**Hand-over note: folding survey drone**

I visited a survey firm that photographs and maps disaster sites. Their crews work out of one vehicle, often on rubble. They want a folding eight-rotor survey drone with retracting legs, 40 a year.

**Carries**
- Their camera, looking straight down: body 120 x 67 x 45 mm, lens 62 mm across and 40 mm long, 460 g, 1/4-20 tripod thread, 12 V, trigger input.
- A further 1.2 kg of instruments, which can be split into two equal packages.

**Flight**
- 15 minutes of hover with the camera alone.
- No more than 10 kg at take-off with everything aboard.
- It must work from a clear patch 1.8 m across, blades turning.
- With the legs up, nothing but the camera and instrument bay may hang lower than that bay's top.
- The pilot must be able to see from the ground which way it points, and its own compass must stay dependable at full power.

**On the ground**
- At least 150 mm of clear height under the camera bay.
- Landings on level ground at three times its weight, fully loaded.
- People steady themselves on the arms. With the camera alone, it must take 35 N down on any arm's tip without damage or tipping.

**Transport and turnaround**
- One person folds and unfolds it without tools. Folded, it must stand in a space 1.1 m across and 0.75 m high.
- The battery is changed in the field without tools, and taking it out must leave the aircraft dead.

**Environment**
- Outdoors, with dust and light rain. Water must not collect round the battery or the electronics.

How it folds, what it is made of and who makes it are open.

# The design

Sizes are in mm unless stated.

## What the site and the crew ask

I budget 7.5 kg with the camera and 8.7 kg with the instruments, which is 85 N. Three load cases follow.

- **Thrust:** hover takes 10.7 N a rotor when loaded. I size the arms for 22 N. At the motors' peak torque a rotor gives about 9.2 x 0.45 / 0.22 = 19 N, so all eight give 150 N, 1.8 times the weight.
- **A hand on an arm's tip:** with the feet on a square of 466, it tips at 7.5 x 9.81 x 233 / (636 - 233) = 43 N. I size the arms for that.
- **Landing:** 3 x 85 / 4 = 64 N a foot. A hand on a leg's own arm is worse, because it lifts the opposite foot: 43 x 636 / 330 = 83 N.

## Decisions

**1. Eight 15 inch propellers at radius 600.** Neighbouring axes lie 459 apart, which leaves about 78 between discs, and the span is 1,581. With 18 inch propellers the same gap needs a radius of 699 and a span of 1,855, too wide for the patch. With 13 inch ones, hover power rises by about 15%.

Hover takes 0.22 N m at 4,500 rpm; the motors are rated 0.3 and peak at 0.45. Each motor leans 3 degrees round its arm, the way that its own torque yaws the aircraft. At 9.2 N that adds 9.2 x sin 3 x 0.6 = 0.29 N m, more than the rotor's own torque.

**2. Arms fold down, to two angles.** Folded up, the tips would stand about 0.92 m above the ground. Folded down, the motors face outward. At a common angle of 60 or 85 degrees the parked blades of neighbours would cross, so the four plain arms fold by 85 degrees and the four leg arms by 60.

Hanging straight down, a plain arm's controller housing would lie 126 from the centre, inside the camera box's 136; at 85 degrees it passes with 4 to spare. At 85 degrees a leg arm's retract would strike the bowl.

**3. A sprung pawl locks each fold at both ends.** A loose lock pin can be lost or forgotten. Thrust presses the knuckle's toe onto the pawl's pin: 22 x 457 / 17 = 590 N. On a leg arm a landing presses harder: 64 x 187 / 17 = 704 N, and on two feet 128 x 187 / 17 = 1.4 kN. A hand's load goes through the pawl's tooth: 43 x 493 / 11.2 = 1.9 kN. The tooth's flanks are arcs about its own pin, so that force runs through the pin and can't open the latch. Two short pivot pins, one in each cheek, leave the middle to the wires.

**4. Square carbon tubes, 12 x 12 x 1.** Flat sides give the motor seats, saddles and pod their angle. Under 43 N the knuckle's hollow plug sees 20,800 x 4.93 / 621 = 165 MPa. A landing on two feet asks more of a leg knuckle's: 128 x 177 x 4.93 / 621 = 180 MPa, against about 500 at yield for 7075-T6. The tube is weakest at its inner wire slot: 14,500 x 7.18 / 586 = 178 MPa.

**5. Two aluminium plates with the forks between them.** The forks hold the plates 20 apart, so an arm's bending becomes push and pull in the sheets. Carbon plates would be lighter, but the upper one's clinch nuts need ductile metal, and one sheet then serves both. The upper plate is a ring, so the board's plugs and fuses lie open once canopy and well are off.

**6. Legs on the diagonal arms, at radius 216.** Hung from the body at radius 124 with the same splay, the feet would stand on a square of 336 and the aircraft would tip at 26 N. The price is the smaller fold on those arms.

Lifting a leg takes under 0.1 N m (a 19 g tube at 0.2 m and about 10 g of foot at 0.4 m); the retract gives 0.6. Down, a bolt takes the load past the lead screw: 83 N x 0.114 m = 9.5 N m, against 25 held. The leg plug's neck of 6.4 is the weakest section, at 83 x 111 / 25.7 = 358 MPa.

A landing on two feet asks more, 3 x 85 / 2 = 128 N a foot. The neck then sees 128 x 111 / 25.7 = 553 MPa, beyond the yield of 7075-T6, so the plug is of 17-4PH steel, which yields at about 1,000. The retract's bolt sees 128 x 0.114 = 14.6 N m. One rated for 15 would leave no margin, and a leg that gave way could tip the turning blades toward the crew, so I buy it for 25. At that moment the bolt bears on the trunnion's head with 25 / 0.0084 = 3.0 kN over 38 mm², or 78 MPa, where stainless steel yields at 200 or more.

**7. One 6S, 18 Ah pack through a hatch.** It holds 21.6 x 18 = 389 Wh. Four fifths of that at 1.05 kW lasts 17.8 minutes. Half the pack, with the lighter aircraft that follows, gives about 11. The well guides the pack onto a floating plug, so lifting it by its bail disconnects the aircraft. Gaskets seal the well's curb and the pack's keel, and two spouts lead rain past the board into the drained bowl.

The legs retract under power, and with the pack in, the motors would be live beside the hands that fold the arms. So the well's rear wall has a 5 V socket that the pack covers: an outside supply can be plugged in only with the pack out. Legs, flight computer and radios draw 4 x 0.6 + 0.7 = 3.1 A at most, and a supply of 4 A with its own battery must come with the aircraft; it isn't in the model yet. Diodes on the board keep its current from the motors. They also part the 5 V rails, so a short at one leg can't stop the flight computer in flight.

**8. The compass rides on the nose arm.** About 100 from the main leads, a pair 14 apart at 170 A makes 2e-7 x 170 x 0.014 / 0.1² = 48 µT, as much as the Earth. I put the compass at radius 498, high in a pod with the heading lamp below. The motor leads under it are twisted, six turns at a lay of 24.

**9. Camera on dampers, instruments on the structure.** Two 12 mm carbon rails carry the box. Four rubber dampers hold only the camera. The instruments bolt to a tray on rigid posts, half on each side of the camera, so they neither overload the dampers nor shift the balance.

## Making 40 a year

- **Canopy, bowl, bowl cap, box lid and tub:** vacuum-formed ABS. Forming tools suit this number; injection moulds don't. The shapes need draft and rounded edges.
- **Well, hatch, sleeves, saddles, feet, pod, clamps:** PA12, printed from powder, which allows hollows and ribs without tools.
- **Forks, knuckles, pawls:** milled 7075-T6. The flight lock's faces are held to 0.03.
- **Plates, tray, cap plates:** laser-cut aluminium. Motor seats are then milled, and the hinge bracket is drilled.
- **Pivot pins, leg plugs, posts:** turned from bar.
- **Bought:** motors, propellers, controllers, retracts, carbon tubes, pack, plugs, radios, flight computer, springy mounts and fasteners.

## Wires through a fold

Each arm has a 3 mm supply pair and a signal lead. They bow between the knuckle's cheeks and enter a sleeved bore of 7. The controller's bullet plugs pass one by one. The compass lead has a loop in the nose that pays out as the arm folds.

## Assembly and service

1. Screw forks and hanger posts to the lower plate; add board and radios.
2. Build each arm with its wires, controller and motor.
3. Fit spring, pawl, arm, pins and button; plug in the leads.
4. Close with the upper plate, then add the well with its plug, leg socket and flight computer.
5. Add legs, pod, bowl, rails and camera box.
6. Fit canopy and hatch, drop in the pack and test without propellers, then lift it out and fit them.

To stow: lift the pack out and park the blades across the arms, so that none reaches the ground; tilt the aircraft, lock the plain arms down and stand it on their end caps; then plug the 5 V supply into the well, retract the legs, unplug it and fold their arms. Unfolding runs the other way, and the pack goes in last.

## Check against the brief

| Target | Verdict |
|---|---|
| Camera and 1.2 kg | Met, loaded hover takes 0.22 x 10.7 / 9.2 = 0.26 N m of the 0.3 rated |
| 10 kg at take-off | Met by estimate, 8.7 kg |
| 15 minutes with camera | To be tested; 17.8 by calculation at 1.05 kW, but 15.6 if hover takes 1.2 kW |
| 1.8 m patch | Met, 1.58 m |
| Folded 1.1 x 0.75 m | Met, about 0.96 x 0.63 m with blades parked |
| 150 under the bay | Met, 173 under the thumb screws |
| Nothing below the bay's top, legs up | Met, feet about 45 above it |
| Landing at three times weight | To be tested; on four feet the leg plug's neck sees 64 x 111 / 25.7 = 276 MPa, and on two 553, of about 1,000 at yield |
| 35 N on an arm's tip | Tips at 43 N; strength at the tube's slot to be tested |
| One person, no tools | No tools but the 5 V supply, which the buyer has yet to accept; tilting it alone to be tested |
| Battery change, aircraft dead | Met, a thumb catch opens the hatch, and lifting the pack parts both power contacts |
| Rain and dust | To be tested |
| Heading seen, compass dependable | To be tested; I estimate 3.6 µT from the wiring at full power |

**Weak spots**
- The legs also move with the pack in, and the motors are then live, so it must come out before anyone folds an arm. Nothing enforces that, so the hazard stays open: each fold needs a switch that keeps the motors from starting unless its arm is locked open.
- Stowing and unfolding need the 5 V supply, charged and at hand. I must ask the buyer whether the crews can work with that.
- An open arm has about 0.6 degrees of play by estimate. Weight takes it up at rest, and thrust in flight.
- An arm's twisting mode may meet the rotor's speeds, so propellers are balanced and every arm gets a run-up test. If it does, the tube's lay-up must change.

design.py (build123d, millimetres) builds the pieces and their assembly, and ends with product, the parts list, where each made piece names the folder of its shop programs. Part 1 of 3:

FILE: design.py
"""Folding eight-rotor survey drone with retracting legs. Arm 1 points to +x, arm 7 (-y) is the nose."""

import functools
import math

from build123d import *


# ---- Layout
ARMS, ARM_STEP, NOSE_ARM = 8, 45, 6
ARM_Z, MOTOR_R = 430, 600
CANT = 3  # each motor leans round its arm, the way that its own torque yaws the aircraft
FOLD_R, FOLD, LEG_FOLD = 143, 85, 60
PROP_TURN = (82, 88, 92, 82, 95, 86, 98, 90)  # blades from their arms, as parked
M2_CLEAR, M3_CLEAR, M4_CLEAR, PILOT_29, PILOT_22, INSERT_HOLE = 2.4, 3.4, 4.5, 2.3, 1.8, 4.0

# ---- Arm; x is the radius, z is measured from the tube's axis
TUBE, TUBE_WALL, TUBE_FROM, TUBE_TO = 12, 1, 154, 621
WIRE_SLOTS, WIRE_SLOT = (303, 377, 568), (18, 7.6)  # in the underside
SLEEVE_R, SLEEVE_L, SLEEVE_W, SLEEVE_TOP, SLEEVE_H, SLEEVE_WALL = 340, 90, 22, 7.2, 27, 1.2
ESC_SIZE, BULLET, BULLET_PITCH, BULLET_Z = (40, 17, 8), (4.5, 5), 5, -4.3  # sockets for 3.5 mm bullet plugs
CAP_L, CAP_W, CAP_EYE, CAP_EYE_AT, CAP_PLUG, CAP_PLUG_L = 15, 12.2, 4.5, 9, 9.7, 40
SEAT_SIZE, SEAT_T, SEAT_OVER, SEAT_BORE, SEAT_GROOVE, SEAT_SCREWS = (27, 27), 6, 4.6, 8, 12.2, 8.5
SEAT_RECESS, SEAT_WEB = 6.2, 3  # for the motor screws' heads
POD_R, POD_TOP, POD_LOW, POD_CEILING, POD_SCREWS, LAMP_SIZE = 498, 24, -6.5, 16, 11.5, (30, 30, 4)
POD_PLAN = ((-30, 13.5), (0, 19.5), (35, 9))  # along the arm, half width
POD_ROOF = ((-30, 20), (0, POD_TOP), (35, 19))
COMPASS_SEAT, COMPASS_SIZE, COMPASS_PLAY = 21, (16, 14, 4), 0.2  # under the pod's ridge, far from the pack and high over the phase leads
PHASE_Z, TWIST_LAY, TWIST_TURNS, TWIST_R = -1.5, 24, 6, 1.8  # the nose arm's phase leads are twisted, so their fields cancel at the compass
COMPASS_BOW = 8  # radius of the bends in its lead's loop in the nose

# ---- Motor and propeller; z is measured from the motor's base
MOTOR_D, MOTOR_H, MOTOR_FOOT_D, MOTOR_PCD, SHAFT_D = 41, 38, 32, 25, 4  # base: four M3 on a circle of 25
BELL_Z, BELL_WALL, NECK_D = (5, 31), 1, 17
STATOR_D, STATOR_Z, TEETH, POLES, STEM_D, STEM_H = 35, (10, 26), 12, 14, 14, 29
AIR_GAP, MAGNET, FLUX_RING = 0.3, (1.2, 6), 1.6  # behind the magnets the bell's wall of plated mild steel is thicker, and carries their flux
BEARING = (4, 11, 4)  # size 694
HUB_D, HUB_T, HUB_SCREWS, PROP_PLATE = 20, 5, 6, (22, 10, 2)  # hub: bore 4, two M3 12 apart
BLADE = (  # radius, leading edge, trailing edge, twist, thickness
    (7, 6, 6, 0, 3.6), (16, 8.5, 9, 4, 4), (28, 9, 11.5, 15, 3.7), (42, 10, 18.5, 20, 3.2), (60, 12, 24, 18.5, 2.8),
    (82, 12.5, 25, 14, 2.5), (120, 12.5, 21, 9.6, 2), (158, 10.5, 14.5, 7.3, 1.5), (181, 8, 9.5, 6.4, 1.1), (190.5, 4, 6, 6, 0.8))

# ---- Fold; x and z are measured from the pivot
PIVOT_DROP = 3  # under the tube's axis
FORK_W, FORK_GAP, FORK_LOW, FORK_TOP, FORK_BACK, FORK_TIP = 21, 14.2, -5, 15, -53, 8
FORK_EARS, FORK_EAR_END, FORK_FLOOR, FORK_WINDOW, FORK_CORNER, FORK_THREAD = 28, -30.5, -2, -24.5, 3.2, 8
FORK_SCREWS = [(x, y) for x in (-48, -34) for y in (-10.5, 10.5)]
FORK_TAPPED = ((FORK_LOW, FORK_LOW + FORK_THREAD), (FORK_TOP, FORK_TOP - FORK_THREAD))
BRIDGE_X, BRIDGE_Z, BRIDGE_RELIEF = 4, 9.5, (2.6, 6)  # the bridge over the fork's tip stops the folded arm
PIN_D, PIN_HOLE, PIN_HEAD, PIN_GRIP, PIN_GROOVE, PIVOT_L = 5, 5.03, (7, 1), 21.3, (4, 0.75), 6.6  # groove for DIN 6799
PIVOT_FLANGE, PIVOT_SCREW_R, PIVOT_SCREW_DOWN = 14, 4.7, 35  # an M2 screw holds each pivot pin by its flange, inboard and below the canopy's lip
PIVOT_SCREW = (-PIVOT_SCREW_R * math.cos(math.radians(PIVOT_SCREW_DOWN)), -PIVOT_SCREW_R * math.sin(math.radians(PIVOT_SCREW_DOWN)))
KNUCKLE_W, KNUCKLE_GAP, KNUCKLE_WEB, KNUCKLE_LOW, TOE_TOP, TOE_SEAT = 14, 7.6, 5.5, -4.5, 5, (45, 125)
PLUG, PLUG_L, PLUG_ROOT, PLUG_BORE, LOOM_BORE = 9.85, 34, 1, 7.6, 7
KNUCKLE_SHOULDER = TUBE_FROM - FOLD_R - PLUG_ROOT
FIN_R, FIN_NOTCH, FLANK_PLAY, FOLD_FILLET = 13, 30, 0.04, 2.1
PAWL_X, PAWL_HUB, PAWL_WEB, PAWL_SOLE, PAWL_TAIL, PAWL_THREAD = -17, 4.5, 7.4, -12, (-27.5, 3), 6
TOOTH_R, TOOTH_TIP, LATCH_SWING = (8.4, 12.6), 33, 20  # both flanks are arcs about the pawl's pin, so no load opens or wedges it
PAWL_RECESS = 8.6  # the tooth's back; the folded arm's hook has more play, since its stop and flank come from several set-ups
LOCK_BAND, PAWL_COAT = 0.03, 0.03  # on size and place of the faces that lock the arm in flight; the pawl's hard anodising
PAWL_BACK = PAWL_X - PAWL_HUB
BUTTON_T, BUTTON_CHEEK, BUTTON_W, BUTTON_X, BUTTON_Z = 3, 2.5, 48, (-12.5, -10), (-18, -7)
SPRING_D, SPRING_SLOT_W, SPRING_ROOM, PRONG_W = 4, 5, 1.4, 2
LATCH_WIRE, LATCH_SPRING_L, LATCH_SPRING_FREE, SPRING_COILS = 0.5, 12, 15, 9  # 4 to 8 N, and half of it at the finger
SPRING_SEAT = PAWL_BACK - LATCH_SPRING_L

# ---- Leg
LEG_R, LEG_DROP, LEG_SPLAY, LEG_SWING = 216, 34, 16, 70
SADDLE_L, SADDLE_W, SADDLE_Z, SADDLE_ROUND, SADDLE_SEAT = 34, 26, (-12, 11), 4, 8
SADDLE_SCREWS = [(x, y) for x in (-13, 13) for y in (-9, 9)]
RETRACT_FLANGE, RETRACT_MOTOR = (9, 21.5), (44, 15, 11.5)
TRUNNION_D, TRUNNION_W, TRUNNION_L, TRUNNION_AXLE = 14, 12, 11, 5
LOCK_HEAD, LOCK_HEAD_T, LOCK_STOP, LOCK_SWEEP = (-9, 10), 5, -6.6, 13.8  # the trunnion's head, between the case and the bolt
BOLT_X, BOLT_T, BOLT_RAIL, BOLT_TRAVEL = (6.8, 12.3), 4, 1.5, 4.2
LEG_D, LEG_TIP_D, LEG_WALL, LEG_L, LEG_STRAIGHT = 18, 10, 0.75, 390, 30
LEG_STUD, LEG_STUD_L, LEG_RELIEF, LEG_COLLAR = 8, 10, (6.4, 2), 2
LEG_PLUG_D, LEG_PLUG_L, LEG_PLUG_BORE, LEG_PLUG_HOLLOW = LEG_D - 2 * LEG_WALL - 0.15, 22, 14, 20
FOOT_D, FOOT_Z, FOOT_SOCKET_D, FOOT_SOCKET_L, FOOT_GROOVE, FOOT_GROOVES, FOOT_PITCH = 32, (1.5, 6), 15, 35, 1.5, 8, 3.5
SOLE_D, SOLE_T = 28, 3
LEG_REACH = (ARM_Z - LEG_DROP) / math.cos(math.radians(LEG_SPLAY))  # pivot to floor

# ---- Centre frame
PLATE_T, PLATE_R, RING_R, LOWER_OPENING, PLATE_WINDOW, PLATE_WINDOW_R = 2, 118, 84, (56, 124), 26, 98
LOWER_Z, UPPER_Z = ARM_Z - PIVOT_DROP + FORK_LOW - PLATE_T, ARM_Z - PIVOT_DROP + FORK_TOP
DECK_Z = UPPER_Z + PLATE_T
LEAD_HOLE, WIRE_HOLES, CAMERA_HOLE = 16, [(x, -76) for x in (-32, 32)], (36, 92)
BOARD_FLATS, BOARD_T, BOARD_LIFT, BOARD_HOLE, BOARD_WINDOW = 136, 2, 3, 3.2, (47, 26, 3)
BOARD_SCREWS = [(x, y) for x in (-36, 36) for y in (-15, 15)]
BOARD_Z = LOWER_Z + PLATE_T + BOARD_LIFT
OUTLET_R, OUTLET_SIZE, SIGNAL_Y, AUX_Y = 55, (25, 10.2, 5.2), 14, -17
OUTLET_PITCH, OUTLET_HOLE = 5, 1.9  # XT30
INLET_AT, INLET_PITCH, INLET_HOLE = (4, -11.5), 14, 5  # for the two main leads
MAIN_WIRE, POWER_WIRE = 6.3, 3  # silicone wire, 8 and 16 AWG
COMPUTER_Y, COMPUTER_SIZE, PAD_SIZE, PADS, SHELF_W, SHELF_Z = -84, (54, 39, 17), (10, 10, 10), (18, 13), 48, (447, 449)
GNSS_Y, GNSS_Z, GNSS_SIZE = -85.5, 539, (34, 20, 8)  # in the canopy's brow, above the pack
RADIO_X, RECEIVER_SIZE, TELEMETRY_SIZE, ANTENNA, ANTENNA_Y = 58, (25, 46, 14), (28, 50, 11), (6, 60), 8

# ---- Canopy; z is measured from its rim
RIM_Z, SKIN, SKIN_R, DRAFT, LIP = 426, 1.5, 3, 3, 2.5
DOME_R, DOME_MID = 124, 31
SCOOP_TURN, SCOOP_RISE, SCOOP_ROLL, SCOOP_R, SCOOP_DEPTH = -14, 28, 35, 32, 8.5
NOSE_Y, NOSE_CORNER, NOSE_BACK = -161, (60, -152), (80, -10)
NOSE_EDGE, NOSE_SLOPE, NOSE_CROWN = 55, 39, 170
FACET_AT, FACET_TURN, FACET_LEAN = (32, -156, 57), 41, 31
BROW_Z, BROW_Y, BROW_R, BROW_DRAFT = 126, -99, 105, 5
CHANNEL_W, CHANNEL_Y, CHANNEL_Z = 108, -72, 111
TUNNEL_H, TUNNEL_END, TUNNEL_NOSE_END, TUNNEL_W, TUNNEL_FLARE, TUNNEL_DRAFT = 23, 156, 192, 26, 7, 4
NOTCH_W, NOTCH_H = 15.5, 11.5
GUSSET, GUSSET_H = ((50, -150), (59, -147), (77, -96), (50, -80)), 12
PIPS, PIP_R, PIP_H = ((63, 2), (63, -19), (64, -38)), 3.5, 0.9
FLOOR_Z = RIM_Z + CHANNEL_Z

# ---- Battery well and hatch
PACK_SIZE, PACK_CORNER, PACK_Y, PACK_Z, PACK_PLAY = (80, 134, 90), 4, 9.5, 442, 0.5  # 6 x 4 cells of size 21700 lie across it
KEEL_SIZE, KEEL_Y, CONTACT_D, CONTACT_L, FUNNEL = (38, 18, 14), 19.5, 8, 12, 1.5
BAIL_WIRE, BAIL_W, BAIL_REACH, BAIL_UP, BAIL_LUG = 3, 35, 30, 3.5, (21.2, 26)
INLET_BODY, INLET_FLANGE, INLET_CUP, INLET_FLOAT, INLET_BUSH = (24, 10), (44, 16, 3), 8, 1.2, (6.5, 1)
INLET_SCREWS, POCKET_SIZE, POCKET_LOW = [(x, KEEL_Y) for x in (-17.5, 17.5)], (44, 23), -23.5
WELL_WALL, WELL_FLANGE, WELL_EAR, BOSS_D, BOSS_H, CURB_H = 1.5, 3, 3, 7, 9, 2.8
WELL_H = FLOOR_Z - SKIN - PACK_Z
WELL_FEET, PACK_RESTS = [(x, y) for x in (-46, 46) for y in (-92, 92)], [(x, y) for x in (-36, 36) for y in (-46, 56)]
DRAINS, DRAIN_D, SPOUT_HOLE = [(x, 71) for x in (-33, 33)], 4, 10
LEG_SOCKET_AT, LEG_SOCKET_SIZE, LEG_SOCKET_NOSE = (10, 70), (12, 12), 8  # in the well's rear wall, where the pack covers it
GASKET_W, GASKET_T, GASKET_GAP = 3, 3, 2  # foam, squeezed by a third
HINGE_Y, HINGE_UP, HINGE_R, HINGE_PIN, HINGE_HOLE, HINGE_PIN_L, HATCH_OPEN = -65, 6.8, 3, 3, 3.1, 80, 110
FRONT_SCREWS, REAR_SCREWS = [(x, HINGE_Y) for x in (-48, 48)], [(x, 85.2) for x in (-24, 24)]
BRACKET_L, BRACKET_T, BRACKET_W, BRACKET_EAR, HINGE_W = 103, 3.5, 8, 6.6, 66
HATCH_W, HATCH_END, HATCH_UNDER, HATCH_T, HATCH_RAIL, HATCH_RIB_X = 89, 100, 3.5, 2.5, (2.5, 4), 29
TONGUE, HATCH_EYE, HATCH_SLOT, HATCH_DIMPLE = (30, -14, 16), (7, -31), (38, -7, 3, 16), (9, 22, 6)
CATCH_RAILS, CATCH_FROM, CATCH_THUMB, CATCH_AXIS, CATCH_TRAVEL = (13, 16), 40, (34, 80, 104, 7), -0.8, 4
CATCH_WIRE, CATCH_SPRING_L, CATCH_SPRING_FREE = 0.4, 13, 17
KEEPER_Z, KEEPER_W, KEEPER_D, KEEPER_PLAY, HOOK_BITE, HOOK_RAMP = 0.8, 22, 4.5, 0.2, 2, (2.4, 4.2)  # a ramp of 60 degrees
PRESSER_Y, PRESSER_SIZE = -33, (54, 18, 12)  # foam, squeezed by 3.5: it holds the pack down with twice its weight
OPENING = (PACK_SIZE[0] + 2 * PACK_PLAY, PACK_SIZE[1] + 2 * PACK_PLAY)
WELL_FRONT, WELL_BACK = PACK_Y - OPENING[1] / 2, PACK_Y + OPENING[1] / 2
INLET_Z = POCKET_LOW - INLET_BUSH[1] - INLET_FLANGE[2]

# ---- Bowl, rails and camera box
BOWL_Z, BOWL_H, BOWL_BAND, BOWL_TAPER, BOWL_DRAFT, BOWL_CORNER_R = 333, 72, 17, 16, 1, 7
BOWL_WALL, BOWL_COLLAR, BOWL_MOUTH = 1.7, 6, 184
BOWL_WAIST, BOWL_FLARE, BOWL_FRONT, BOWL_REAR = (100, -54), 36, (-135, 185), (112, 165)  # ends: place, radius
BOWL_DEPTH = BOWL_H - BOWL_BAND + BOWL_COLLAR
RAIL_D, RAIL_WALL, RAIL_X, RAIL_L, RAIL_DROP = 12, 1, 77.5, 170, 13  # payload rails, 12 across and 155 apart
CLAMP_W, CLAMP_WALL, CLAMP_EAR, CLAMP_SLIT, CLAMP_SEAT = 12, 2.5, 11, 1.2, 17
POST_FLATS, POST_THREAD = 8, 12
HANGERS = [(x, y) for x in (CLAMP_EAR - RAIL_X, RAIL_X - CLAMP_EAR) for y in (-45, 45)]
BOX_POSTS = [(x, y) for x in (CLAMP_EAR - RAIL_X, RAIL_X - CLAMP_EAR) for y in (-66, 66)]
BOX_TOP, BOX_H, BOX_WALL, BOX_ROUND, BOX_DRAFT, LID_H = BOWL_Z - 2 * RAIL_DROP, 128, 1.75, 7, 3, 14
BOX_SIZE, BOX_CROWN, BOX_CORNER_R = (280, 226), (1200, 600), 18
LEAD_AT, LENS_HOLE = (0, 60), 70
DAMPERS, DAMPER_HOLE, DAMPER_L = [(x, y) for x in (-44, 44) for y in (-46, 46)], 8, 14
CAMERA_SIZE, LENS, CRADLE_T = (120, 67, 45), (62, 40), 3
TRAY_SIZE, TRAY_WINDOW, TRAY_CORNER, TRAY_STUDS = (226, 148, 2), (108, 110), 32, [(x, y) for x in (-92, 92) for y in (-40, 40)]
TUB_SCREWS, HEAD_HOLE, CLINCH_HOLE = [(0, y) for y in (-64, 64)], 10, {3: 4.2, 4: 5.4}
TUB_MOUTH, TUB_H = BOX_WALL + 1, BOX_H - 6
HANGER_L = LOWER_Z - BOWL_Z - BOWL_WALL
TRAY_Z, BOX_POST_L = BOX_TOP - BOX_H + BOX_WALL, BOX_H - 2 * BOX_WALL - TRAY_SIZE[2]
CRADLE_Z = BOX_TOP - BOX_WALL - DAMPER_L

UP = (Align.CENTER, Align.CENTER, Align.MIN)
DOWN = (Align.CENTER, Align.CENTER, Align.MAX)


def sin(a):
    return math.sin(math.radians(a))


def cos(a):
    return math.cos(math.radians(a))


def tan(a):
    return math.tan(math.radians(a))


def block(x, y, z, mode=Mode.ADD):
    """A block between the given limits, added to or cut from the piece in work."""
    add(Solid.make_box(x[1] - x[0], y[1] - y[0], z[1] - z[0], Plane((x[0], y[0], z[0]))), mode=mode)


def rounds(points, d, z, mode=Mode.SUBTRACT):
    """Upright holes (or bosses) from z[0] to z[1] at the given places."""
    add([Solid.make_cylinder(d / 2, z[1] - z[0], Plane((x, y, z[0]))) for x, y in points], mode=mode)


def span(size):
    return (-size / 2, size / 2)


def round_frame(points, radius=0):
    """The places of one arm's points in all arms."""
    return [((x + radius) * cos(a) - y * sin(a), (x + radius) * sin(a) + y * cos(a)) for a in range(0, 360, ARM_STEP) for x, y in points]


# ======== Canopy


def creases(part, where=lambda edge: True):
    """The outward creases of a body, but for those on its base."""
    faces, found = {}, []
    for face in part.faces():
        for edge in face.edges():
            faces.setdefault(edge, []).append(face)
    for edge, pair in faces.items():
        if len(pair) == 2 and edge.bounding_box().max.Z > 0.1 and where(edge):
            a, b = (face.normal_at(edge @ 0.5) for face in pair)
            if a.get_angle(b) > 3 and not part.is_inside(edge @ 0.5 + (a - b).normalized() * 0.1):
                found.append(edge)
    return found


def nose_plan(inset):
    (x0, y0), (x1, y1) = NOSE_CORNER, NOSE_BACK
    with BuildSketch() as plan:
        with BuildLine():
            ThreePointArc((-x0, y0), (0, NOSE_Y), (x0, y0))
            Polyline((x0, y0), (x1, y1), (-x1, y1), (-x0, y0))
        make_face()
        if inset:
            offset(amount=-inset, kind=Kind.INTERSECTION)
    return plan.sketch


def channel_body(inset):
    """The channel in the crown, in which the hatch lies."""
    with BuildPart() as channel:
        with BuildSketch(Plane.XY.offset(CHANNEL_Z - inset)):
            with Locations((0, CHANNEL_Y + 110)):
                RectangleRounded(CHANNEL_W + 2 * inset, 220 + 2 * inset, 4 + inset)
        extrude(amount=60, taper=-DRAFT)
    return channel.part


def nose_body(inset):
    """The faceted nose: a crowned slope under a curved brow, with both corners cut off."""
    with BuildPart() as nose:
        extrude(nose_plan(inset), BROW_Z - inset, taper=DRAFT)
        with BuildPart(mode=Mode.SUBTRACT):
            block((-100, 100), (-200, -60), (0, BROW_Z + 10))
            with Locations(Pos(0, BROW_Y + BROW_R) * Rot(0, 0, 90)):
                Cone(BROW_R - inset + BROW_Z * tan(BROW_DRAFT), BROW_R - inset - 10 * tan(BROW_DRAFT), BROW_Z + 10, align=UP, mode=Mode.SUBTRACT)
            with Locations(Pos(0, NOSE_Y, NOSE_EDGE) * Rot(NOSE_SLOPE, 0, 0) * Pos(0, 0, -NOSE_CROWN) * Rot(90, 0, 0)):
                Cylinder(NOSE_CROWN - inset, 500, mode=Mode.SUBTRACT)
        for side in (1, -1):
            normal = Vector(side * sin(FACET_TURN) * cos(FACET_LEAN), -cos(FACET_TURN) * cos(FACET_LEAN), sin(FACET_LEAN))
            split(bisect_by=Plane(Vector(side * FACET_AT[0], *FACET_AT[1:]) - normal * inset, z_dir=normal), keep=Keep.BOTTOM)
        fillet(creases(nose.part), SKIN_R - inset)
        add(channel_body(inset), mode=Mode.SUBTRACT)
        fillet(creases(nose.part, lambda edge: edge.center().Z > BROW_Z - 2 and edge.center().Y < -20), SKIN_R - inset)
    return nose.part


def dome_foot(inset):
    return (DOME_R - inset) / cos(DRAFT) + DOME_MID * tan(DRAFT)


def dome_body(inset):
    """The dome, with a slanting scoop in each cheek."""
    r = DOME_R - inset
    waist = (r * cos(DRAFT), DOME_MID + r * sin(DRAFT))
    with BuildPart() as dome:
        with BuildSketch(Plane.XZ.rotated((0, 0, -90))):
            with BuildLine():
                Polyline((0, DOME_MID + r), (0, 0), (dome_foot(inset), 0), waist)
                RadiusArc(waist, (0, DOME_MID + r), -r)
            make_face()
        revolve(axis=Axis.Z)
        for side in (1, -1):
            cheek = Pos(0, 0, DOME_MID) * Rot(0, 0, 90 + side * (SCOOP_TURN - 90)) * Rot(0, -SCOOP_RISE, 0)
            with Locations(cheek * Pos(DOME_R - SCOOP_DEPTH + SCOOP_R, 0, 0) * Rot(side * (SCOOP_ROLL - 90), 0, 0)):
                Cylinder(SCOOP_R + inset, 140, mode=Mode.SUBTRACT)
        with BuildSketch(Plane.XY.offset(CHANNEL_Z - inset)):  # the channel runs on under the brow
            Rectangle(CHANNEL_W + 2 * inset, 4 * DOME_R)
        extrude(amount=60, taper=-DRAFT, mode=Mode.SUBTRACT)
        fillet(creases(dome.part), SKIN_R - inset)
    return dome.part


def tunnel_end(arm):
    return TUNNEL_NOSE_END if arm == NOSE_ARM else TUNNEL_END


def tunnel_plan(inset, arm):
    end, half, flare = tunnel_end(arm), TUNNEL_W / 2, 60 * tan(TUNNEL_FLARE)
    with BuildSketch() as plan:
        Polygon((end, -half), (end, half), (end - 60, half + flare), (end - 60, -half - flare), align=None, rotation=arm * ARM_STEP)
        if inset:
            offset(amount=-inset, kind=Kind.INTERSECTION)
    return plan.sketch


def gusset_plan(inset, side):
    with BuildSketch() as plan:
        Polygon(*[(side * x, y) for x, y in GUSSET[::side]], align=None)
        if inset:
            offset(amount=-inset, kind=Kind.INTERSECTION)
    return plan.sketch


def ridge(plan, height, inset):
    """A low drafted body with rounded edges: a tunnel or a gusset."""
    with BuildPart() as body:
        extrude(plan, height - inset, dir=(0, 0, 1), taper=TUNNEL_DRAFT)
        fillet(body.edges().filter_by(lambda edge: edge.center().Z > 1), SKIN_R - inset)
    return body.part


@functools.cache
def canopy_body(inset):
    """The canopy as a solid: its outside for inset 0, the forming tool for inset SKIN."""
    with BuildPart() as body:
        add(dome_body(inset))
        add(nose_body(inset))
        add([ridge(tunnel_plan(inset, arm), TUNNEL_H, inset) for arm in range(ARMS)])
        add([ridge(gusset_plan(inset, side), GUSSET_H, inset) for side in (1, -1)])
        for x, y in [(side * x, y) for x, y in PIPS for side in (1, -1)]:
            out = Vector(x, y, math.sqrt(DOME_R**2 - x**2 - y**2)).normalized()
            with Locations(Plane(Vector(0, 0, DOME_MID) + out * (DOME_R + PIP_H - PIP_R), z_dir=out)):
                Sphere(PIP_R - inset)
    return body.part


def lip_plan():
    """The trim line of the canopy's lip."""
    with BuildSketch() as plan:
        Circle(dome_foot(-LIP))
        add(nose_plan(-LIP))
        add([tunnel_plan(-LIP, arm) for arm in range(ARMS)] + [gusset_plan(-LIP, side) for side in (1, -1)])
        fillet(plan.vertices(), 3.2)
    return plan.sketch


def canopy_opening():  # the well's curb stands up through it
    return curb_plan(0.4)


def make_canopy():
    with BuildPart() as canopy:
        add(canopy_body(0))
        extrude(lip_plan(), SKIN)
        add(canopy_body(SKIN), mode=Mode.SUBTRACT)
        for arm in range(ARMS):  # mouths for the arms
            with Locations(Rot(0, 0, arm * ARM_STEP) * Pos(tunnel_end(arm), 0, 0)):
                Box(12, NOTCH_W, NOTCH_H, align=UP, mode=Mode.SUBTRACT)
        extrude(Pos(0, 0, CHANNEL_Z - 5) * canopy_opening(), 10, mode=Mode.SUBTRACT)
        rounds(FRONT_SCREWS + REAR_SCREWS, M3_CLEAR, (CHANNEL_Z - 3, CHANNEL_Z + 1))
    return canopy.part


# ======== Battery well and hatch


def well_plan(grow):  # the well's inside, grown by a distance
    with BuildSketch() as plan:
        with Locations((0, PACK_Y)):
            RectangleRounded(OPENING[0] + 2 * grow, OPENING[1] + 2 * grow, PACK_CORNER + grow)
    return plan.sketch


def curb_plan(grow=0):
    """The well's outside at its top, where it swells round the keeper of the hatch."""
    with BuildSketch() as plan:
        add(well_plan(WELL_WALL + grow))
        with Locations((0, WELL_BACK)):
            RectangleRounded(KEEPER_W + 6 + 2 * grow, 2 * (KEEPER_D + grow), 2.8 + grow)
    return plan.sketch


def keel_plan(grow=0):
    with BuildSketch() as plan:
        with Locations((0, KEEL_Y)):
            RectangleRounded(KEEL_SIZE[0] + 2 * grow, KEEL_SIZE[1] + 2 * grow, PACK_CORNER + grow)
    return plan.sketch


def inlet_plan(play=0):
    with BuildSketch() as plan:
        with Locations((0, KEEL_Y)):
            SlotOverall(INLET_BODY[0] + 2 * play, INLET_BODY[1] + 2 * play)
    return plan.sketch


def make_battery_well():  # a closed tub that drains past the board; z from the pack's underside
    floor, deck, side = -GASKET_GAP, DECK_Z - PACK_Z, OPENING[0] / 2
    under, flange, keeper, roof = floor - WELL_WALL, WELL_H - GASKET_GAP, WELL_H + SKIN + KEEPER_Z, GNSS_Z - PACK_Z
    shelf, nose = [z - PACK_Z for z in SHELF_Z], COMPUTER_Y - PADS[1] - PAD_SIZE[1] / 2 - 1
    with BuildPart() as well:
        extrude(Pos(0, 0, under) * well_plan(WELL_WALL), flange - under)
        extrude(Pos(0, 0, flange) * curb_plan(GASKET_W + 0.5), -WELL_FLANGE)
        extrude(Pos(0, 0, flange) * curb_plan(), GASKET_GAP + SKIN + CURB_H)
        block(span(2 * FRONT_SCREWS[1][0]), (HINGE_Y - BOSS_D / 2, WELL_FRONT), (flange - WELL_FLANGE, flange))
        for x, y in REAR_SCREWS:
            block((x - BOSS_D / 2, x + BOSS_D / 2), (WELL_BACK, y), (WELL_H - BOSS_H, flange))
        rounds(FRONT_SCREWS + REAR_SCREWS, BOSS_D, (WELL_H - BOSS_H, WELL_H), Mode.ADD)
        for x, y in WELL_FEET:  # ears, each on a gusset in line with a side wall
            across, along = math.copysign(1, x), math.copysign(1, y)
            root = PACK_Y + along * (OPENING[1] / 2 - PACK_CORNER)
            block(sorted((across * side, x + across * 5)), sorted((y - along * 6, y + along * 5)), (deck, deck + WELL_EAR))
            with BuildSketch(Plane.YZ.offset(across * (side + WELL_WALL / 2))):
                Polygon(*[(root, deck), (y + along * 5, deck), (y + along * 5, deck + WELL_EAR), (root, deck + 40)][::int(along)], align=None)
            extrude(amount=WELL_WALL / 2, both=True)
        block(span(SHELF_W), (nose, WELL_FRONT), shelf)  # for the flight computer
        block(span(GNSS_SIZE[0] - 2), [GNSS_Y + y for y in span(GNSS_SIZE[1] - 2)], (roof - 2, roof))  # for the satellite receiver
        for x in (-10, 10):  # ribs of both shelves
            with BuildSketch(Plane.YZ.offset(x)):
                Polygon((nose, shelf[1]), (WELL_FRONT, shelf[1]), (WELL_FRONT, shelf[1] + 7), (nose, shelf[1] + 2), align=None)
                Polygon((WELL_FRONT, flange - 30), (WELL_FRONT, flange - 1), (GNSS_Y + 9, flange - 1), (GNSS_Y + 9, roof - 2), (GNSS_Y - 7, roof - 2), align=None)
            extrude(amount=1, both=True)
        with BuildSketch(Plane.XY.offset(under)):  # pocket for the pack's keel
            with Locations((0, KEEL_Y)):
                RectangleRounded(*POCKET_SIZE, 3)
        extrude(amount=POCKET_LOW - under)
        for y in span(POCKET_SIZE[1] - WELL_WALL):  # ribs that take the plug's force
            block(span(OPENING[0]), [KEEL_Y + y + v for v in span(WELL_WALL)], (under - 3, under))
        rounds(DRAINS, DRAIN_D + 2.4, (LOWER_Z - 3 - PACK_Z, under), Mode.ADD)
        extrude(Pos(0, 0, floor) * well_plan(0), 2 * WELL_H, mode=Mode.SUBTRACT)
        chamfer(well.faces().sort_by(Axis.Z)[-1].inner_wires()[0].edges(), 0.6)
        for x, y in PACK_RESTS:
            block((x - 5, x + 5), (y - 5, y + 5), (floor, 0))
        extrude(Pos(0, 0, floor) * keel_plan(1), -KEEL_SIZE[2] - 1 - floor, mode=Mode.SUBTRACT)
        extrude(inlet_plan(INLET_FLOAT), POCKET_LOW, mode=Mode.SUBTRACT)
        block(span(KEEPER_W), (WELL_BACK - 1, WELL_BACK + HOOK_BITE + 0.8), (keeper - 5.5, keeper), Mode.SUBTRACT)
        rounds(FRONT_SCREWS + REAR_SCREWS, INSERT_HOLE, (WELL_H - BOSS_H, WELL_H))
        rounds(INLET_SCREWS, INSERT_HOLE, (POCKET_LOW, POCKET_LOW + 7))
        with Locations(Pos(LEG_SOCKET_AT[0], WELL_BACK, LEG_SOCKET_AT[1]) * Rot(90, 0, 0)):
            Cylinder(LEG_SOCKET_NOSE / 2 + 0.1, 4 * WELL_WALL, mode=Mode.SUBTRACT)
        rounds(WELL_FEET, M3_CLEAR, (deck, deck + WELL_EAR))
        rounds(DRAINS, DRAIN_D, (LOWER_Z - 3 - PACK_Z, floor))
    return well.part


def gasket(plan, inside):
    with BuildPart() as ring:
        extrude(plan(inside + GASKET_W), GASKET_T)
        extrude(plan(inside), GASKET_T, mode=Mode.SUBTRACT)
    return ring.part


def make_curb_gasket():
    return gasket(curb_plan, 0)


def make_keel_gasket():
    return gasket(keel_plan, 1)


def make_pack_presser():
    with BuildPart() as presser:
        with BuildSketch():
            RectangleRounded(*PRESSER_SIZE[:2], 3)
        extrude(amount=PRESSER_SIZE[2])
    return presser.part


def bracket_plan():
    with BuildSketch() as plan:
        Rectangle(BRACKET_L, BRACKET_T, align=(Align.CENTER, Align.MIN))
        with Locations([(x, 0) for x in span(HINGE_PIN_L - BRACKET_EAR)]):
            Rectangle(BRACKET_EAR, HINGE_UP + HINGE_R, align=(Align.CENTER, Align.MIN))
        fillet(plan.vertices().group_by(Axis.Y)[-1], 1)
    return plan.sketch


def make_hinge_bracket():  # lies on its side, y from the channel's floor
    with BuildPart() as bracket:
        extrude(bracket_plan(), BRACKET_W / 2, both=True)
        with Locations([Pos(x, 0, 0) * Rot(-90, 0, 0) for x, _ in FRONT_SCREWS]):
            Cylinder(M3_CLEAR / 2, BRACKET_T, align=UP, mode=Mode.SUBTRACT)
        with Locations(Pos(0, HINGE_UP, 0) * Rot(0, 90, 0)):
            Cylinder(HINGE_HOLE / 2, HINGE_PIN_L, mode=Mode.SUBTRACT)
    return bracket.part


def make_hatch():  # z from the channel's floor
    top, half = HATCH_UNDER + HATCH_T, HATCH_W / 2
    stop = (HINGE_UP - BRACKET_T) * sin(HATCH_OPEN) + BRACKET_W / 2 * cos(HATCH_OPEN)  # a lug so far ahead meets the bracket when open
    lug = CATCH_FROM - CATCH_SPRING_L
    with BuildPart() as hatch:
        block((0, half), (HINGE_Y + 6, HATCH_END), (HATCH_UNDER, top))
        block((0, HINGE_W / 2), (HINGE_Y, HINGE_Y + 22), (HINGE_UP - HINGE_R, HINGE_UP + 1.5))
        with BuildSketch(Plane.YZ):
            with Locations((HINGE_Y, HINGE_UP)):
                Circle(HINGE_R)
        extrude(amount=HINGE_W / 2)
        block((0, HINGE_W / 2), (HINGE_Y - stop, HINGE_Y + 2), (HINGE_UP, HINGE_UP + 5.6))
        block((half - HATCH_RAIL[0], half), (HINGE_Y + 18, HATCH_END), (top, top + HATCH_RAIL[1]))
        block((half - 2, half), (HINGE_Y + 8, WELL_BACK + 3), (0, HATCH_UNDER))  # rain skirt, on which it shuts
        block((HATCH_RIB_X - 1.5, HATCH_RIB_X + 1.5), (HINGE_Y + 18, HATCH_END), (top, top + 1))
        block((HATCH_RIB_X - 1.5, HATCH_RIB_X + 1.5), (WELL_FRONT + 4, WELL_BACK - 5), (-2, HATCH_UNDER))  # takes the presser's force to the catch
        block((0, 5), (lug - 3, lug), (CATCH_AXIS - 3.5, HATCH_UNDER))  # seat of the catch's spring
        block((0, TONGUE[0] / 2 + 1), (TONGUE[1] - 2.5, TONGUE[1]), (0, top), Mode.SUBTRACT)
        block((TONGUE[0] / 2 - 0.5, TONGUE[0] / 2 + 1), TONGUE[1:], (0, top), Mode.SUBTRACT)
        block((CATCH_RAILS[0] - 0.3, CATCH_RAILS[1] + 0.3), (CATCH_FROM - CATCH_TRAVEL, HATCH_END), (0, top), Mode.SUBTRACT)
        with BuildSketch():
            with Locations(HATCH_SLOT[:2]):
                SlotOverall(HATCH_SLOT[3], HATCH_SLOT[2], rotation=90)
        extrude(amount=top, mode=Mode.SUBTRACT)
        rounds([HATCH_DIMPLE[:2]], HATCH_DIMPLE[2], (top - 0.6, top))
        mirror(about=Plane.YZ)
        rounds([(0, HATCH_EYE[1])], HATCH_EYE[0], (0, top))
        with Locations(Pos(0, HINGE_Y, HINGE_UP) * Rot(0, 90, 0)):
            Cylinder(HINGE_PIN / 2 + 0.2, HATCH_W, mode=Mode.SUBTRACT)
        with Locations(Pos(0, lug, CATCH_AXIS) * Rot(90, 0, 0)):
            Cylinder(1.3, 8, mode=Mode.SUBTRACT)
    return hatch.part


def make_hatch_catch():  # z from the channel's floor
    top, under, keeper = HATCH_UNDER + HATCH_T + 0.3, HATCH_UNDER - 0.3, KEEPER_Z - KEEPER_PLAY
    (width, front, back, height), low = CATCH_THUMB, -0.6 - HOOK_RAMP[1]
    with BuildPart() as catch:
        block(span(width), (front, back), (top, top + height))
        fillet(catch.edges().filter_by(lambda edge: edge.center().Z > top + 1), 2)
        for side in (1, -1):
            block(sorted(side * x for x in CATCH_RAILS), (CATCH_FROM, back - 4), (under, top))
        block(span(2 * CATCH_RAILS[1]), (CATCH_FROM, WELL_BACK - 1), (under - 2.2, under))
        block(span(10), (CATCH_FROM, CATCH_FROM + 9), (CATCH_AXIS - 3.5, under))
        with BuildSketch(Plane.YZ):  # hook, with a lead-in under it
            with Locations((WELL_BACK, keeper)):
                Polygon((-4, under - keeper), (-4, low), (HOOK_BITE - HOOK_RAMP[0], low), (HOOK_BITE, -0.6), (HOOK_BITE, 0), (-1, 0), (-1, under - keeper), align=None)
        extrude(amount=KEEPER_W / 2 - 1, both=True)
        with Locations(Pos(0, CATCH_FROM, CATCH_AXIS) * Rot(90, 0, 0)):
            Cylinder(PILOT_22 / 2, 18, mode=Mode.SUBTRACT)
    return catch.part


def make_battery():  # built to this size by a maker of packs; its keel lies off the middle, so it mates one way only
    top, low, contacts = PACK_SIZE[2], -KEEL_SIZE[2], [(x, KEEL_Y) for x in span(INLET_PITCH)]
    with BuildPart() as pack:
        with BuildSketch():
            with Locations((0, PACK_Y)):
                RectangleRounded(*PACK_SIZE[:2], PACK_CORNER)
        extrude(amount=top)
        chamfer(pack.edges().group_by(Axis.Z)[0], FUNNEL)
        extrude(keel_plan(), low)
        chamfer(pack.edges().group_by(Axis.Z)[0], FUNNEL)
        rounds(contacts, CONTACT_D, (low, low + CONTACT_L + 1))
        with Locations([(x, y, low) for x, y in contacts]):
            Cone(CONTACT_D / 2 + FUNNEL, CONTACT_D / 2, 2 * FUNNEL, align=UP, mode=Mode.SUBTRACT)
        for side in (1, -1):  # eyes of the bail
            block(sorted(side * x for x in BAIL_LUG), (PACK_Y - 4, PACK_Y + 4), (top, top + 2 * BAIL_UP))
        with Locations(Pos(0, PACK_Y, top + BAIL_UP) * Rot(0, 90, 0)):
            Cylinder(BAIL_WIRE / 2 + 0.1, 2 * BAIL_LUG[1], mode=Mode.SUBTRACT)
        rounds([(x, PACK_Y - BAIL_REACH / 2) for x in span(BAIL_W)], 4, (top, top + BAIL_UP - BAIL_WIRE / 2), Mode.ADD)  # it lies on these, with room for a fingernail under it
    return pack.part


def make_pack_bail():  # over the pack's middle; folded toward the nose
    half = BAIL_W / 2
    with BuildPart() as bail:
        with BuildLine() as path:
            FilletPolyline((-BAIL_LUG[1], 0), (-half, 0), (-half, -BAIL_REACH), (half, -BAIL_REACH), (half, 0), (BAIL_LUG[1], 0), radius=3.5)
        with BuildSketch(Plane.YZ.offset(-BAIL_LUG[1])):
            Circle(BAIL_WIRE / 2)
        sweep(path=path.line)
    return bail.part


# ======== Centre frame


def make_lower_plate():
    prong = PAWL_X - (PAWL_HUB + (PLATE_T - FORK_LOW) * sin(LATCH_SWING)) / cos(LATCH_SWING) - SPRING_SEAT  # its tip stops the pawl
    with BuildPart() as plate:
        with BuildSketch():
            Circle(PLATE_R)
            RectangleRounded(*LOWER_OPENING, 12, mode=Mode.SUBTRACT)
            with Locations([(x * PLATE_WINDOW_R * cos(ARM_STEP / 2), y * PLATE_WINDOW_R * sin(ARM_STEP / 2)) for x in (-1, 1) for y in (-1, 1)]):
                Circle(PLATE_WINDOW / 2, mode=Mode.SUBTRACT)
            with PolarLocations(FOLD_R + SPRING_SEAT, ARMS):  # each latch spring sits on a prong
                Rectangle(LATCH_SPRING_L, SPRING_SLOT_W, align=(Align.MIN, Align.CENTER), mode=Mode.SUBTRACT)
                Rectangle(prong, PRONG_W, align=(Align.MIN, Align.CENTER))
        extrude(amount=PLATE_T)
        rounds(round_frame(FORK_SCREWS, FOLD_R) + BOARD_SCREWS, M3_CLEAR, (0, PLATE_T))
        rounds(HANGERS, M4_CLEAR, (0, PLATE_T))
        rounds([*WIRE_HOLES, CAMERA_HOLE], LEAD_HOLE, (0, PLATE_T))
        rounds(DRAINS, SPOUT_HOLE, (0, PLATE_T))
    return plate.part


def make_upper_plate():  # a ring: with the well lifted out, every plug and fuse of the board lies open
    with BuildPart() as plate:
        with BuildSketch():
            Circle(PLATE_R)
            Circle(RING_R, mode=Mode.SUBTRACT)
            add(well_plan(WELL_WALL + 1), mode=Mode.SUBTRACT)
        extrude(amount=PLATE_T)
        rounds(round_frame(FORK_SCREWS, FOLD_R), M3_CLEAR, (0, PLATE_T))
        rounds(WELL_FEET, CLINCH_HOLE[3], (0, PLATE_T))
    return plate.part


def fork_plan():
    side = [(FORK_BACK, FORK_EARS / 2), (FORK_EAR_END, FORK_EARS / 2), (FORK_EAR_END + (FORK_EARS - FORK_W) / 2, FORK_W / 2), (FORK_TIP, FORK_W / 2)]
    with BuildSketch() as plan:
        Polygon(*[(x, -y) for x, y in side], *side[::-1], align=None)
        fillet(plan.vertices().group_by(Axis.X)[2], 6)
        fillet(plan.vertices().group_by(Axis.X)[0] + plan.vertices().group_by(Axis.X)[-1], 2)
    return plan.sketch


def window_plan():  # for knuckle and pawl; it runs out at the fork's tip
    with BuildSketch() as plan:
        with Locations((FORK_WINDOW, 0)):
            RectangleRounded(FORK_TIP - FORK_WINDOW + 10, FORK_GAP, FORK_CORNER, align=(Align.MIN, Align.CENTER))
    return plan.sketch


def make_root_fork():  # the fixed half of a fold
    with BuildPart() as fork:
        extrude(Pos(0, 0, FORK_LOW) * fork_plan(), FORK_TOP - FORK_LOW)
        block((FORK_BACK, BRIDGE_X), span(FORK_GAP), (FORK_FLOOR, FORK_TOP), Mode.SUBTRACT)  # wire way
        extrude(Pos(0, 0, FORK_LOW) * window_plan(), BRIDGE_Z - FORK_LOW, mode=Mode.SUBTRACT)
        with BuildSketch(Plane.XY.offset(FORK_TOP)):  # reliefs, so that the bridge's face is flat from cheek to cheek
            with Locations((BRIDGE_X - BRIDGE_RELIEF[0] / 2, 0)):
                SlotCenterToCenter(FORK_GAP, BRIDGE_RELIEF[0], rotation=90)
        extrude(amount=-BRIDGE_RELIEF[1], mode=Mode.SUBTRACT)
        with BuildSketch(Plane.XY.offset(FORK_LOW)):  # room for the spring
            with Locations((SPRING_SEAT + LATCH_SPRING_L / 2, 0)):
                SlotCenterToCenter(LATCH_SPRING_L, SPRING_SLOT_W)
        extrude(amount=SPRING_ROOM, mode=Mode.SUBTRACT)
        rounds(FORK_SCREWS, 2.5, (FORK_LOW, FORK_TOP))
        for z in FORK_TAPPED:
            rounds(FORK_SCREWS, 3, sorted(z))  # M3
        with Locations([Pos(x, 0, 0) * Rot(90, 0, 0) for x in (0, PAWL_X)]):
            Cylinder(PIN_HOLE / 2, FORK_EARS, mode=Mode.SUBTRACT)
        with Locations(Pos(PIVOT_SCREW[0], 0, PIVOT_SCREW[1]) * Rot(90, 0, 0)):
            Cylinder(1, FORK_EARS, mode=Mode.SUBTRACT)  # M2 in each cheek
    return fork.part


def swung(x, z, fold):
    """The place on a knuckle that comes to lie at x, z when its arm is folded so far."""
    return (x * cos(fold) - z * sin(fold), x * sin(fold) + z * cos(fold))


def from_pawl(radius, down, fold=0):
    """The place at a radius from the pawl's pin, so many degrees down from the pivot's direction."""
    return swung(PAWL_X + radius * cos(down), -radius * sin(down), fold)


def knuckle_plan(fold):
    """From the side. Thrust and landings press the toe onto the pawl's pin; the pawl's tooth stands behind the fin in flight, and hooks before it when folded."""
    back, front, seat, top = TOOTH_R[0] - FLANK_PLAY, TOOTH_R[1] + FLANK_PLAY, PIN_HOLE / 2, PIVOT_DROP + TUBE / 2
    rim = {r: math.degrees(math.acos((PAWL_X**2 + r**2 - FIN_R**2) / (-2 * PAWL_X * r))) for r in (back, front)}
    stop = [swung(BRIDGE_X, z, fold) for z in (FORK_TOP, BRIDGE_Z - 1)]
    with BuildSketch() as plan:
        with BuildLine():
            fin = RadiusArc(from_pawl(front, rim[front]), from_pawl(back, rim[back], fold), -FIN_R)
            strut = RadiusArc(fin @ 0, from_pawl(front, FIN_NOTCH), -front)
            hook = RadiusArc(fin @ 1, from_pawl(back, FIN_NOTCH, fold), -back)
            inner = TangentArc(strut @ 1, from_pawl(back, FIN_NOTCH), tangent=strut % 1)
            outer = TangentArc(hook @ 1, from_pawl(front, FIN_NOTCH, fold), tangent=hook % 1)
            toe = RadiusArc(*[from_pawl(seat, -up) for up in TOE_SEAT], -seat)
            Line(inner @ 1, toe @ 0)
            Polyline(toe @ 1, ((toe @ 1).X, TOE_TOP), *stop, (BRIDGE_X, top), (KNUCKLE_SHOULDER, top), (KNUCKLE_SHOULDER, KNUCKLE_LOW), outer @ 1)
        make_face()
        fillet(plan.vertices().sort_by_distance(stop[1])[0], FOLD_FILLET)
    return plan.sketch


def plug_plan():
    with BuildSketch() as plan:
        with Locations((0, PIVOT_DROP)):
            RectangleRounded(PLUG, PLUG, 0.6)
    return plan.sketch


def knuckle(fold):
    with BuildPart() as body:
        extrude(Plane.XZ * knuckle_plan(fold), KNUCKLE_W / 2, both=True)
        extrude(Plane.YZ.offset(KNUCKLE_SHOULDER) * plug_plan(), PLUG_L)
        fillet(body.faces().filter_by(Plane.YZ).sort_by(Axis.X)[-2].inner_wires()[0].edges(), PLUG_ROOT)
        chamfer(body.faces().sort_by(Axis.X)[-1].edges(), 0.4)
        block((2 * PAWL_X, KNUCKLE_WEB), span(KNUCKLE_GAP), span(3 * FIN_R), Mode.SUBTRACT)  # the wires bend between its cheeks
        with Locations(Pos(0, 0, PIVOT_DROP) * Rot(0, 90, 0)):
            Cylinder(PLUG_BORE / 2, KNUCKLE_SHOULDER + PLUG_L, align=UP, mode=Mode.SUBTRACT)
        with Locations(Rot(90, 0, 0)):
            Cylinder(PIN_HOLE / 2, KNUCKLE_W, mode=Mode.SUBTRACT)
    return body.part


def make_knuckle():
    return knuckle(FOLD)


def make_leg_knuckle():
    return knuckle(LEG_FOLD)


def pawl_plan():
    """From the side: tooth, sole for the button, back for the spring, and a tail that rests on the fork's floor."""
    front, (tail, thick) = TOOTH_R[1], PAWL_TAIL
    neck, heel = from_pawl(TOOTH_R[0] - 1.5, TOOTH_TIP), (PAWL_BACK, FORK_FLOOR)
    with BuildSketch() as plan:
        with BuildLine():
            flank = RadiusArc(from_pawl(front, TOOTH_TIP), from_pawl(front, math.degrees(math.asin(-PAWL_SOLE / front))), front)
            hub = RadiusArc(from_pawl(PAWL_HUB, -110), from_pawl(PAWL_HUB, -15), PAWL_HUB)
            Polyline(flank @ 1, (PAWL_BACK, PAWL_SOLE), heel, (tail, FORK_FLOOR), (tail, FORK_FLOOR + thick), hub @ 0)
            Polyline(hub @ 1, neck, flank @ 0)
        make_face()
        fillet([plan.vertices().sort_by_distance(corner)[0] for corner in (neck, heel)], FOLD_FILLET)
    return plan.sketch


def make_latch_pawl():  # greased at assembly
    with BuildPart() as pawl:
        extrude(Plane.XZ * pawl_plan(), KNUCKLE_W / 2, both=True)
        with Locations([Pos(PAWL_X, side * PAWL_WEB / 2, 0) * Rot(-90 * side, 0, 0) for side in (1, -1)]):  # its web lies between the knuckle's cheeks
            Cylinder(PAWL_RECESS, KNUCKLE_W, align=UP, mode=Mode.SUBTRACT)
        with Locations(Pos(PAWL_X, 0, 0) * Rot(90, 0, 0)):
            Cylinder(PIN_HOLE / 2, KNUCKLE_W, mode=Mode.SUBTRACT)
        rounds([(PAWL_X, 0)], 2.5, (PAWL_SOLE, PAWL_SOLE + PAWL_THREAD + 1.5))
        rounds([(PAWL_X, 0)], 3, (PAWL_SOLE, PAWL_SOLE + PAWL_THREAD))  # M3
    return pawl.part


def make_pivot_pin():  # one in each cheek, which leaves the middle to the wires; hangs from its flange
    with BuildPart() as pin:
        Cylinder(PIN_D / 2, PIVOT_L, align=DOWN)
        chamfer(pin.edges().sort_by(Axis.Z)[0], 0.3)
        Cylinder(PIVOT_FLANGE / 2, PIN_HEAD[1], align=UP)
        rounds([(0, 0)], 3, (-PIVOT_L, PIN_HEAD[1]))  # M3, to draw it out
        rounds([(-PIVOT_SCREW_R, 0)], M2_CLEAR, (0, PIN_HEAD[1]))
    return pin.part


def make_hinge_pin():  # hangs from its head
    neck, width = PIN_GROOVE
    with BuildPart() as pin:
        Cylinder(PIN_D / 2, PIN_GRIP + width + 1, align=DOWN)
        chamfer(pin.edges().sort_by(Axis.Z)[0], 0.3)
        Cylinder(PIN_HEAD[0] / 2, PIN_HEAD[1], align=UP)
        add(Pos(0, 0, -PIN_GRIP - width) * bush(PIN_D, neck, width), mode=Mode.SUBTRACT)
    return pin.part

def make_latch_button():  # its wings are pushed beside the arm, out of its way
    with BuildPart() as button:
        with BuildSketch(Plane.YZ.offset(BUTTON_X[0])):
            with Locations((0, sum(BUTTON_Z) / 2)):
                RectangleRounded(BUTTON_W, BUTTON_Z[1] - BUTTON_Z[0], 4)
        extrude(amount=BUTTON_X[1] - BUTTON_X[0])
        block((PAWL_BACK + 0.5, BUTTON_X[1]), span(KNUCKLE_W + 2 * BUTTON_CHEEK), (PAWL_SOLE - BUTTON_T, PAWL_SOLE + BUTTON_CHEEK))
        block((PAWL_BACK, BUTTON_X[1]), span(KNUCKLE_W + 0.4), (PAWL_SOLE, BUTTON_Z[1]), Mode.SUBTRACT)
        rounds([(PAWL_X, 0)], M3_CLEAR, (PAWL_SOLE - BUTTON_T, PAWL_SOLE))
    return button.part


def bush(outer, inner, length):
    with BuildPart() as body:
        Cylinder(outer / 2, length, align=UP)
        Cylinder(inner / 2, length, align=UP, mode=Mode.SUBTRACT)
    return body.part


def make_latch_spring():
    return bush(SPRING_D, SPRING_D - 2 * LATCH_WIRE, LATCH_SPRING_L)


def make_catch_spring():
    return bush(SPRING_D, SPRING_D - 2 * CATCH_WIRE, CATCH_SPRING_L)


def post(length):
    corner = POST_FLATS / 2 - 0.2
    with BuildPart() as body:
        with BuildSketch():
            RegularPolygon(POST_FLATS / 2, 6, major_radius=False)
        extrude(amount=length)
        with BuildSketch(Plane.XZ):  # turned chamfers
            Polygon((0, 0), (corner, 0), (corner + 2, 2), (corner + 2, length - 2), (corner, length), (0, length), align=None)
        revolve(axis=Axis.Z, mode=Mode.INTERSECT)
        for z in ((0, POST_THREAD), (length - POST_THREAD, length)):
            rounds([(0, 0)], 4, z)  # M4
        for z in ((0, POST_THREAD + 4), (length - POST_THREAD - 4, length)):
            rounds([(0, 0)], 3.3, z)
    return body.part


def make_hanger_post():
    return post(HANGER_L)


def make_box_post():
    return post(BOX_POST_L)


# ======== Electrics in the body


def board_plan():
    with BuildSketch() as plan:
        RegularPolygon(BOARD_FLATS / 2, ARMS, major_radius=False, rotation=ARM_STEP / 2)
    return plan.sketch


def make_power_board():
    with BuildPart() as board:
        extrude(board_plan(), BOARD_T)
        rounds(BOARD_SCREWS, BOARD_HOLE, (0, BOARD_T))
        with BuildSketch():  # the well's pocket reaches through it
            with Locations((0, KEEL_Y)):
                RectangleRounded(*BOARD_WINDOW)
        extrude(amount=BOARD_T, mode=Mode.SUBTRACT)
        rounds([(INLET_AT[0] + x, INLET_AT[1]) for x in span(INLET_PITCH)], INLET_HOLE, (0, BOARD_T))
        rounds(round_frame([(0, y) for y in span(OUTLET_PITCH)], OUTLET_R), OUTLET_HOLE, (0, BOARD_T))
    return board.part


def make_battery_plug():  # floats on two rubber bushes under the well; z from the pack's underside
    low, contacts = -KEEL_SIZE[2], [(x, KEEL_Y) for x in span(INLET_PITCH)]
    with BuildPart() as plug:
        with BuildSketch(Plane.XY.offset(INLET_Z)):
            with Locations((0, KEEL_Y)):
                RectangleRounded(*INLET_FLANGE[:2], 4)
        extrude(amount=INLET_FLANGE[2])
        extrude(Pos(0, 0, INLET_Z) * inlet_plan(), low - 1.5 - INLET_Z)
        rounds(contacts, CONTACT_D, (INLET_Z - INLET_CUP, low + CONTACT_L), Mode.ADD)
        fillet(plug.edges().group_by(Axis.Z)[-1], 2)
        rounds(INLET_SCREWS, INLET_BUSH[0], (INLET_Z, INLET_Z + INLET_FLANGE[2]))
    return plug.part


def make_leg_socket():  # stands on the well's outside; its nose ends flush with the inside
    width, length = LEG_SOCKET_SIZE
    with BuildPart() as socket:
        Cylinder(width / 2, length, align=UP)
        Cylinder(LEG_SOCKET_NOSE / 2, WELL_WALL, align=DOWN)
        rounds([(0, 0)], 5.6, (-WELL_WALL, length - 3))
        rounds([(0, 0)], 2.1, (0, length - 2), Mode.ADD)
    return socket.part


def make_arm_plug():  # an XT30 pair, mated
    length, width, height = OUTLET_SIZE
    with BuildPart() as plug:
        block((0, length), span(width), (0, height))
        chamfer(plug.edges().filter_by(Axis.X).group_by(Axis.Y)[0], 1.4)
        block((length / 2, length / 2 + 0.6), span(width), (height - 0.5, height), Mode.SUBTRACT)
    return plug.part


def case(size, corner=3):
    """The plain case of a bought unit, standing on z = 0."""
    with BuildPart() as body:
        with BuildSketch():
            RectangleRounded(*size[:2], corner)
        extrude(amount=size[2])
        chamfer(body.edges().group_by(Axis.Z)[-1], min(1, corner / 2))
    return body.part


def make_flight_computer():
    with BuildPart() as computer:
        add(case(COMPUTER_SIZE, 3))
        with Locations((0, 0, COMPUTER_SIZE[2] / 2)), GridLocations(COMPUTER_SIZE[0], 11, 2, 3):  # sockets
            Box(2, 9, 4.5, mode=Mode.SUBTRACT)
    return computer.part


def make_satellite_receiver():
    return case(GNSS_SIZE)


def radio(size):  # hangs under the lower plate, with its antenna down in the plastic bowl
    with BuildPart() as body:
        add(case(size))
        rounds([(0, ANTENNA_Y)], ANTENNA[0], (size[2], size[2] + ANTENNA[1]), Mode.ADD)
        fillet(body.edges().sort_by(Axis.Z)[-1], 2)
    return body.part


# ======== Arm


def make_arm_tube():  # x from the aircraft's centre; its supplier cuts and pierces it
    with BuildPart() as tube:
        with BuildSketch(Plane.YZ.offset(TUBE_FROM)):
            RectangleRounded(TUBE, TUBE, TUBE_WALL)
            Rectangle(TUBE - 2 * TUBE_WALL, TUBE - 2 * TUBE_WALL, mode=Mode.SUBTRACT)
        extrude(amount=TUBE_TO - TUBE_FROM)
        with BuildSketch():
            with Locations([(x, 0) for x in WIRE_SLOTS]):
                SlotOverall(*WIRE_SLOT)
        extrude(amount=-TUBE, mode=Mode.SUBTRACT)
        rounds([(MOTOR_R + x, 0) for x in (-SEAT_SCREWS, SEAT_SCREWS)], M3_CLEAR, span(TUBE))
    return tube.part


def make_sleeve():
    low = SLEEVE_TOP - SLEEVE_H
    with BuildPart() as sleeve:
        with BuildSketch(Plane.YZ):
            with Locations((0, SLEEVE_TOP - SLEEVE_H / 2)):
                RectangleRounded(SLEEVE_W, SLEEVE_H, 3)
                RectangleRounded(SLEEVE_W - 2 * SLEEVE_WALL, SLEEVE_H - 2 * SLEEVE_WALL, 3 - SLEEVE_WALL, mode=Mode.SUBTRACT)
            with Locations([(y, SLEEVE_TOP) for y in span(TUBE + SLEEVE_WALL + 0.3)]):  # ribs that centre it on the tube
                Rectangle(SLEEVE_WALL, SLEEVE_TOP + 2, align=(Align.CENTER, Align.MAX))
        extrude(amount=SLEEVE_L / 2, both=True)
        with BuildSketch(Plane.XZ) as side:
            with Locations((0, low)):
                Rectangle(SLEEVE_L, SLEEVE_H + 2, align=(Align.CENTER, Align.MIN))
            chamfer(side.vertices().group_by(Axis.Y)[0], 5)
        extrude(amount=SLEEVE_W, both=True, mode=Mode.INTERSECT)
    return sleeve.part


def make_speed_controller():  # hangs from z = 0
    length, width, height = ESC_SIZE
    with BuildPart() as controller:
        block(span(length - 4), span(width - 2), (-2.5, 0))  # heat spreader
        block(span(length), span(width), (-height + 2, -2.5))
        with Locations((0, 0, -height + 2)), GridLocations(6.2, 7.5, 6, 2):  # switches
            Box(5, 6, 2, align=DOWN)
        for side, places in ((-1, (-0.5, 0.5)), (1, (-1, 0, 1))):  # the loom's bullet plugs pass the knuckle and the grommets one by one
            with Locations([Pos(side * length / 2, n * BULLET_PITCH, BULLET_Z) * Rot(0, 90 * side, 0) for n in places]):
                Cylinder(BULLET[0] / 2, BULLET[1], align=UP)
    return controller.part


def make_end_cap():
    with BuildPart() as cap:
        with BuildSketch() as plan:
            Rectangle(CAP_L, CAP_W, align=(Align.MIN, Align.CENTER))
            fillet(plan.vertices().group_by(Axis.X)[-1], CAP_W / 2 - 0.7)
        extrude(amount=CAP_W / 2, both=True)
        fillet(cap.edges().filter_by(lambda edge: edge.center().X > 1 and abs(edge.center().Z) > 1), 1)
        block((-CAP_PLUG_L, 0), span(CAP_PLUG), span(CAP_PLUG))  # backs the tube under the motor
        chamfer(cap.faces().sort_by(Axis.X)[0].edges(), 0.8)
        rounds([(CAP_EYE_AT, 0)], CAP_EYE, span(CAP_W))
        rounds([(MOTOR_R - TUBE_TO + x, 0) for x in (-SEAT_SCREWS, SEAT_SCREWS)], M3_CLEAR, span(CAP_W))
    return cap.part


MOTOR_SCREWS = [(MOTOR_PCD / 2 * cos(a), MOTOR_PCD / 2 * sin(a)) for a in range(45, 360, 90)]


def seat_plan():
    with BuildSketch() as plan:
        RectangleRounded(*SEAT_SIZE, 4)
        Circle(SEAT_BORE / 2, mode=Mode.SUBTRACT)
    return plan.sketch


def make_motor_seat():  # hangs from the motor's base; the groove is tilted by the motor's lean
    with BuildPart() as seat:
        extrude(seat_plan(), -SEAT_T)
        rounds(MOTOR_SCREWS, M3_CLEAR, (-SEAT_T, 0))
        rounds(MOTOR_SCREWS, SEAT_RECESS, (-SEAT_T, -SEAT_WEB))
        with Locations(Pos(0, 0, -SEAT_OVER) * Rot(CANT, 0, 0)):
            Box(SEAT_SIZE[0] + 2, SEAT_GROOVE, SEAT_T, align=DOWN, mode=Mode.SUBTRACT)
            with Locations((-SEAT_SCREWS, 0), (SEAT_SCREWS, 0)):
                Cylinder(1.5, SEAT_T, align=UP, mode=Mode.SUBTRACT)  # M3
    return seat.part
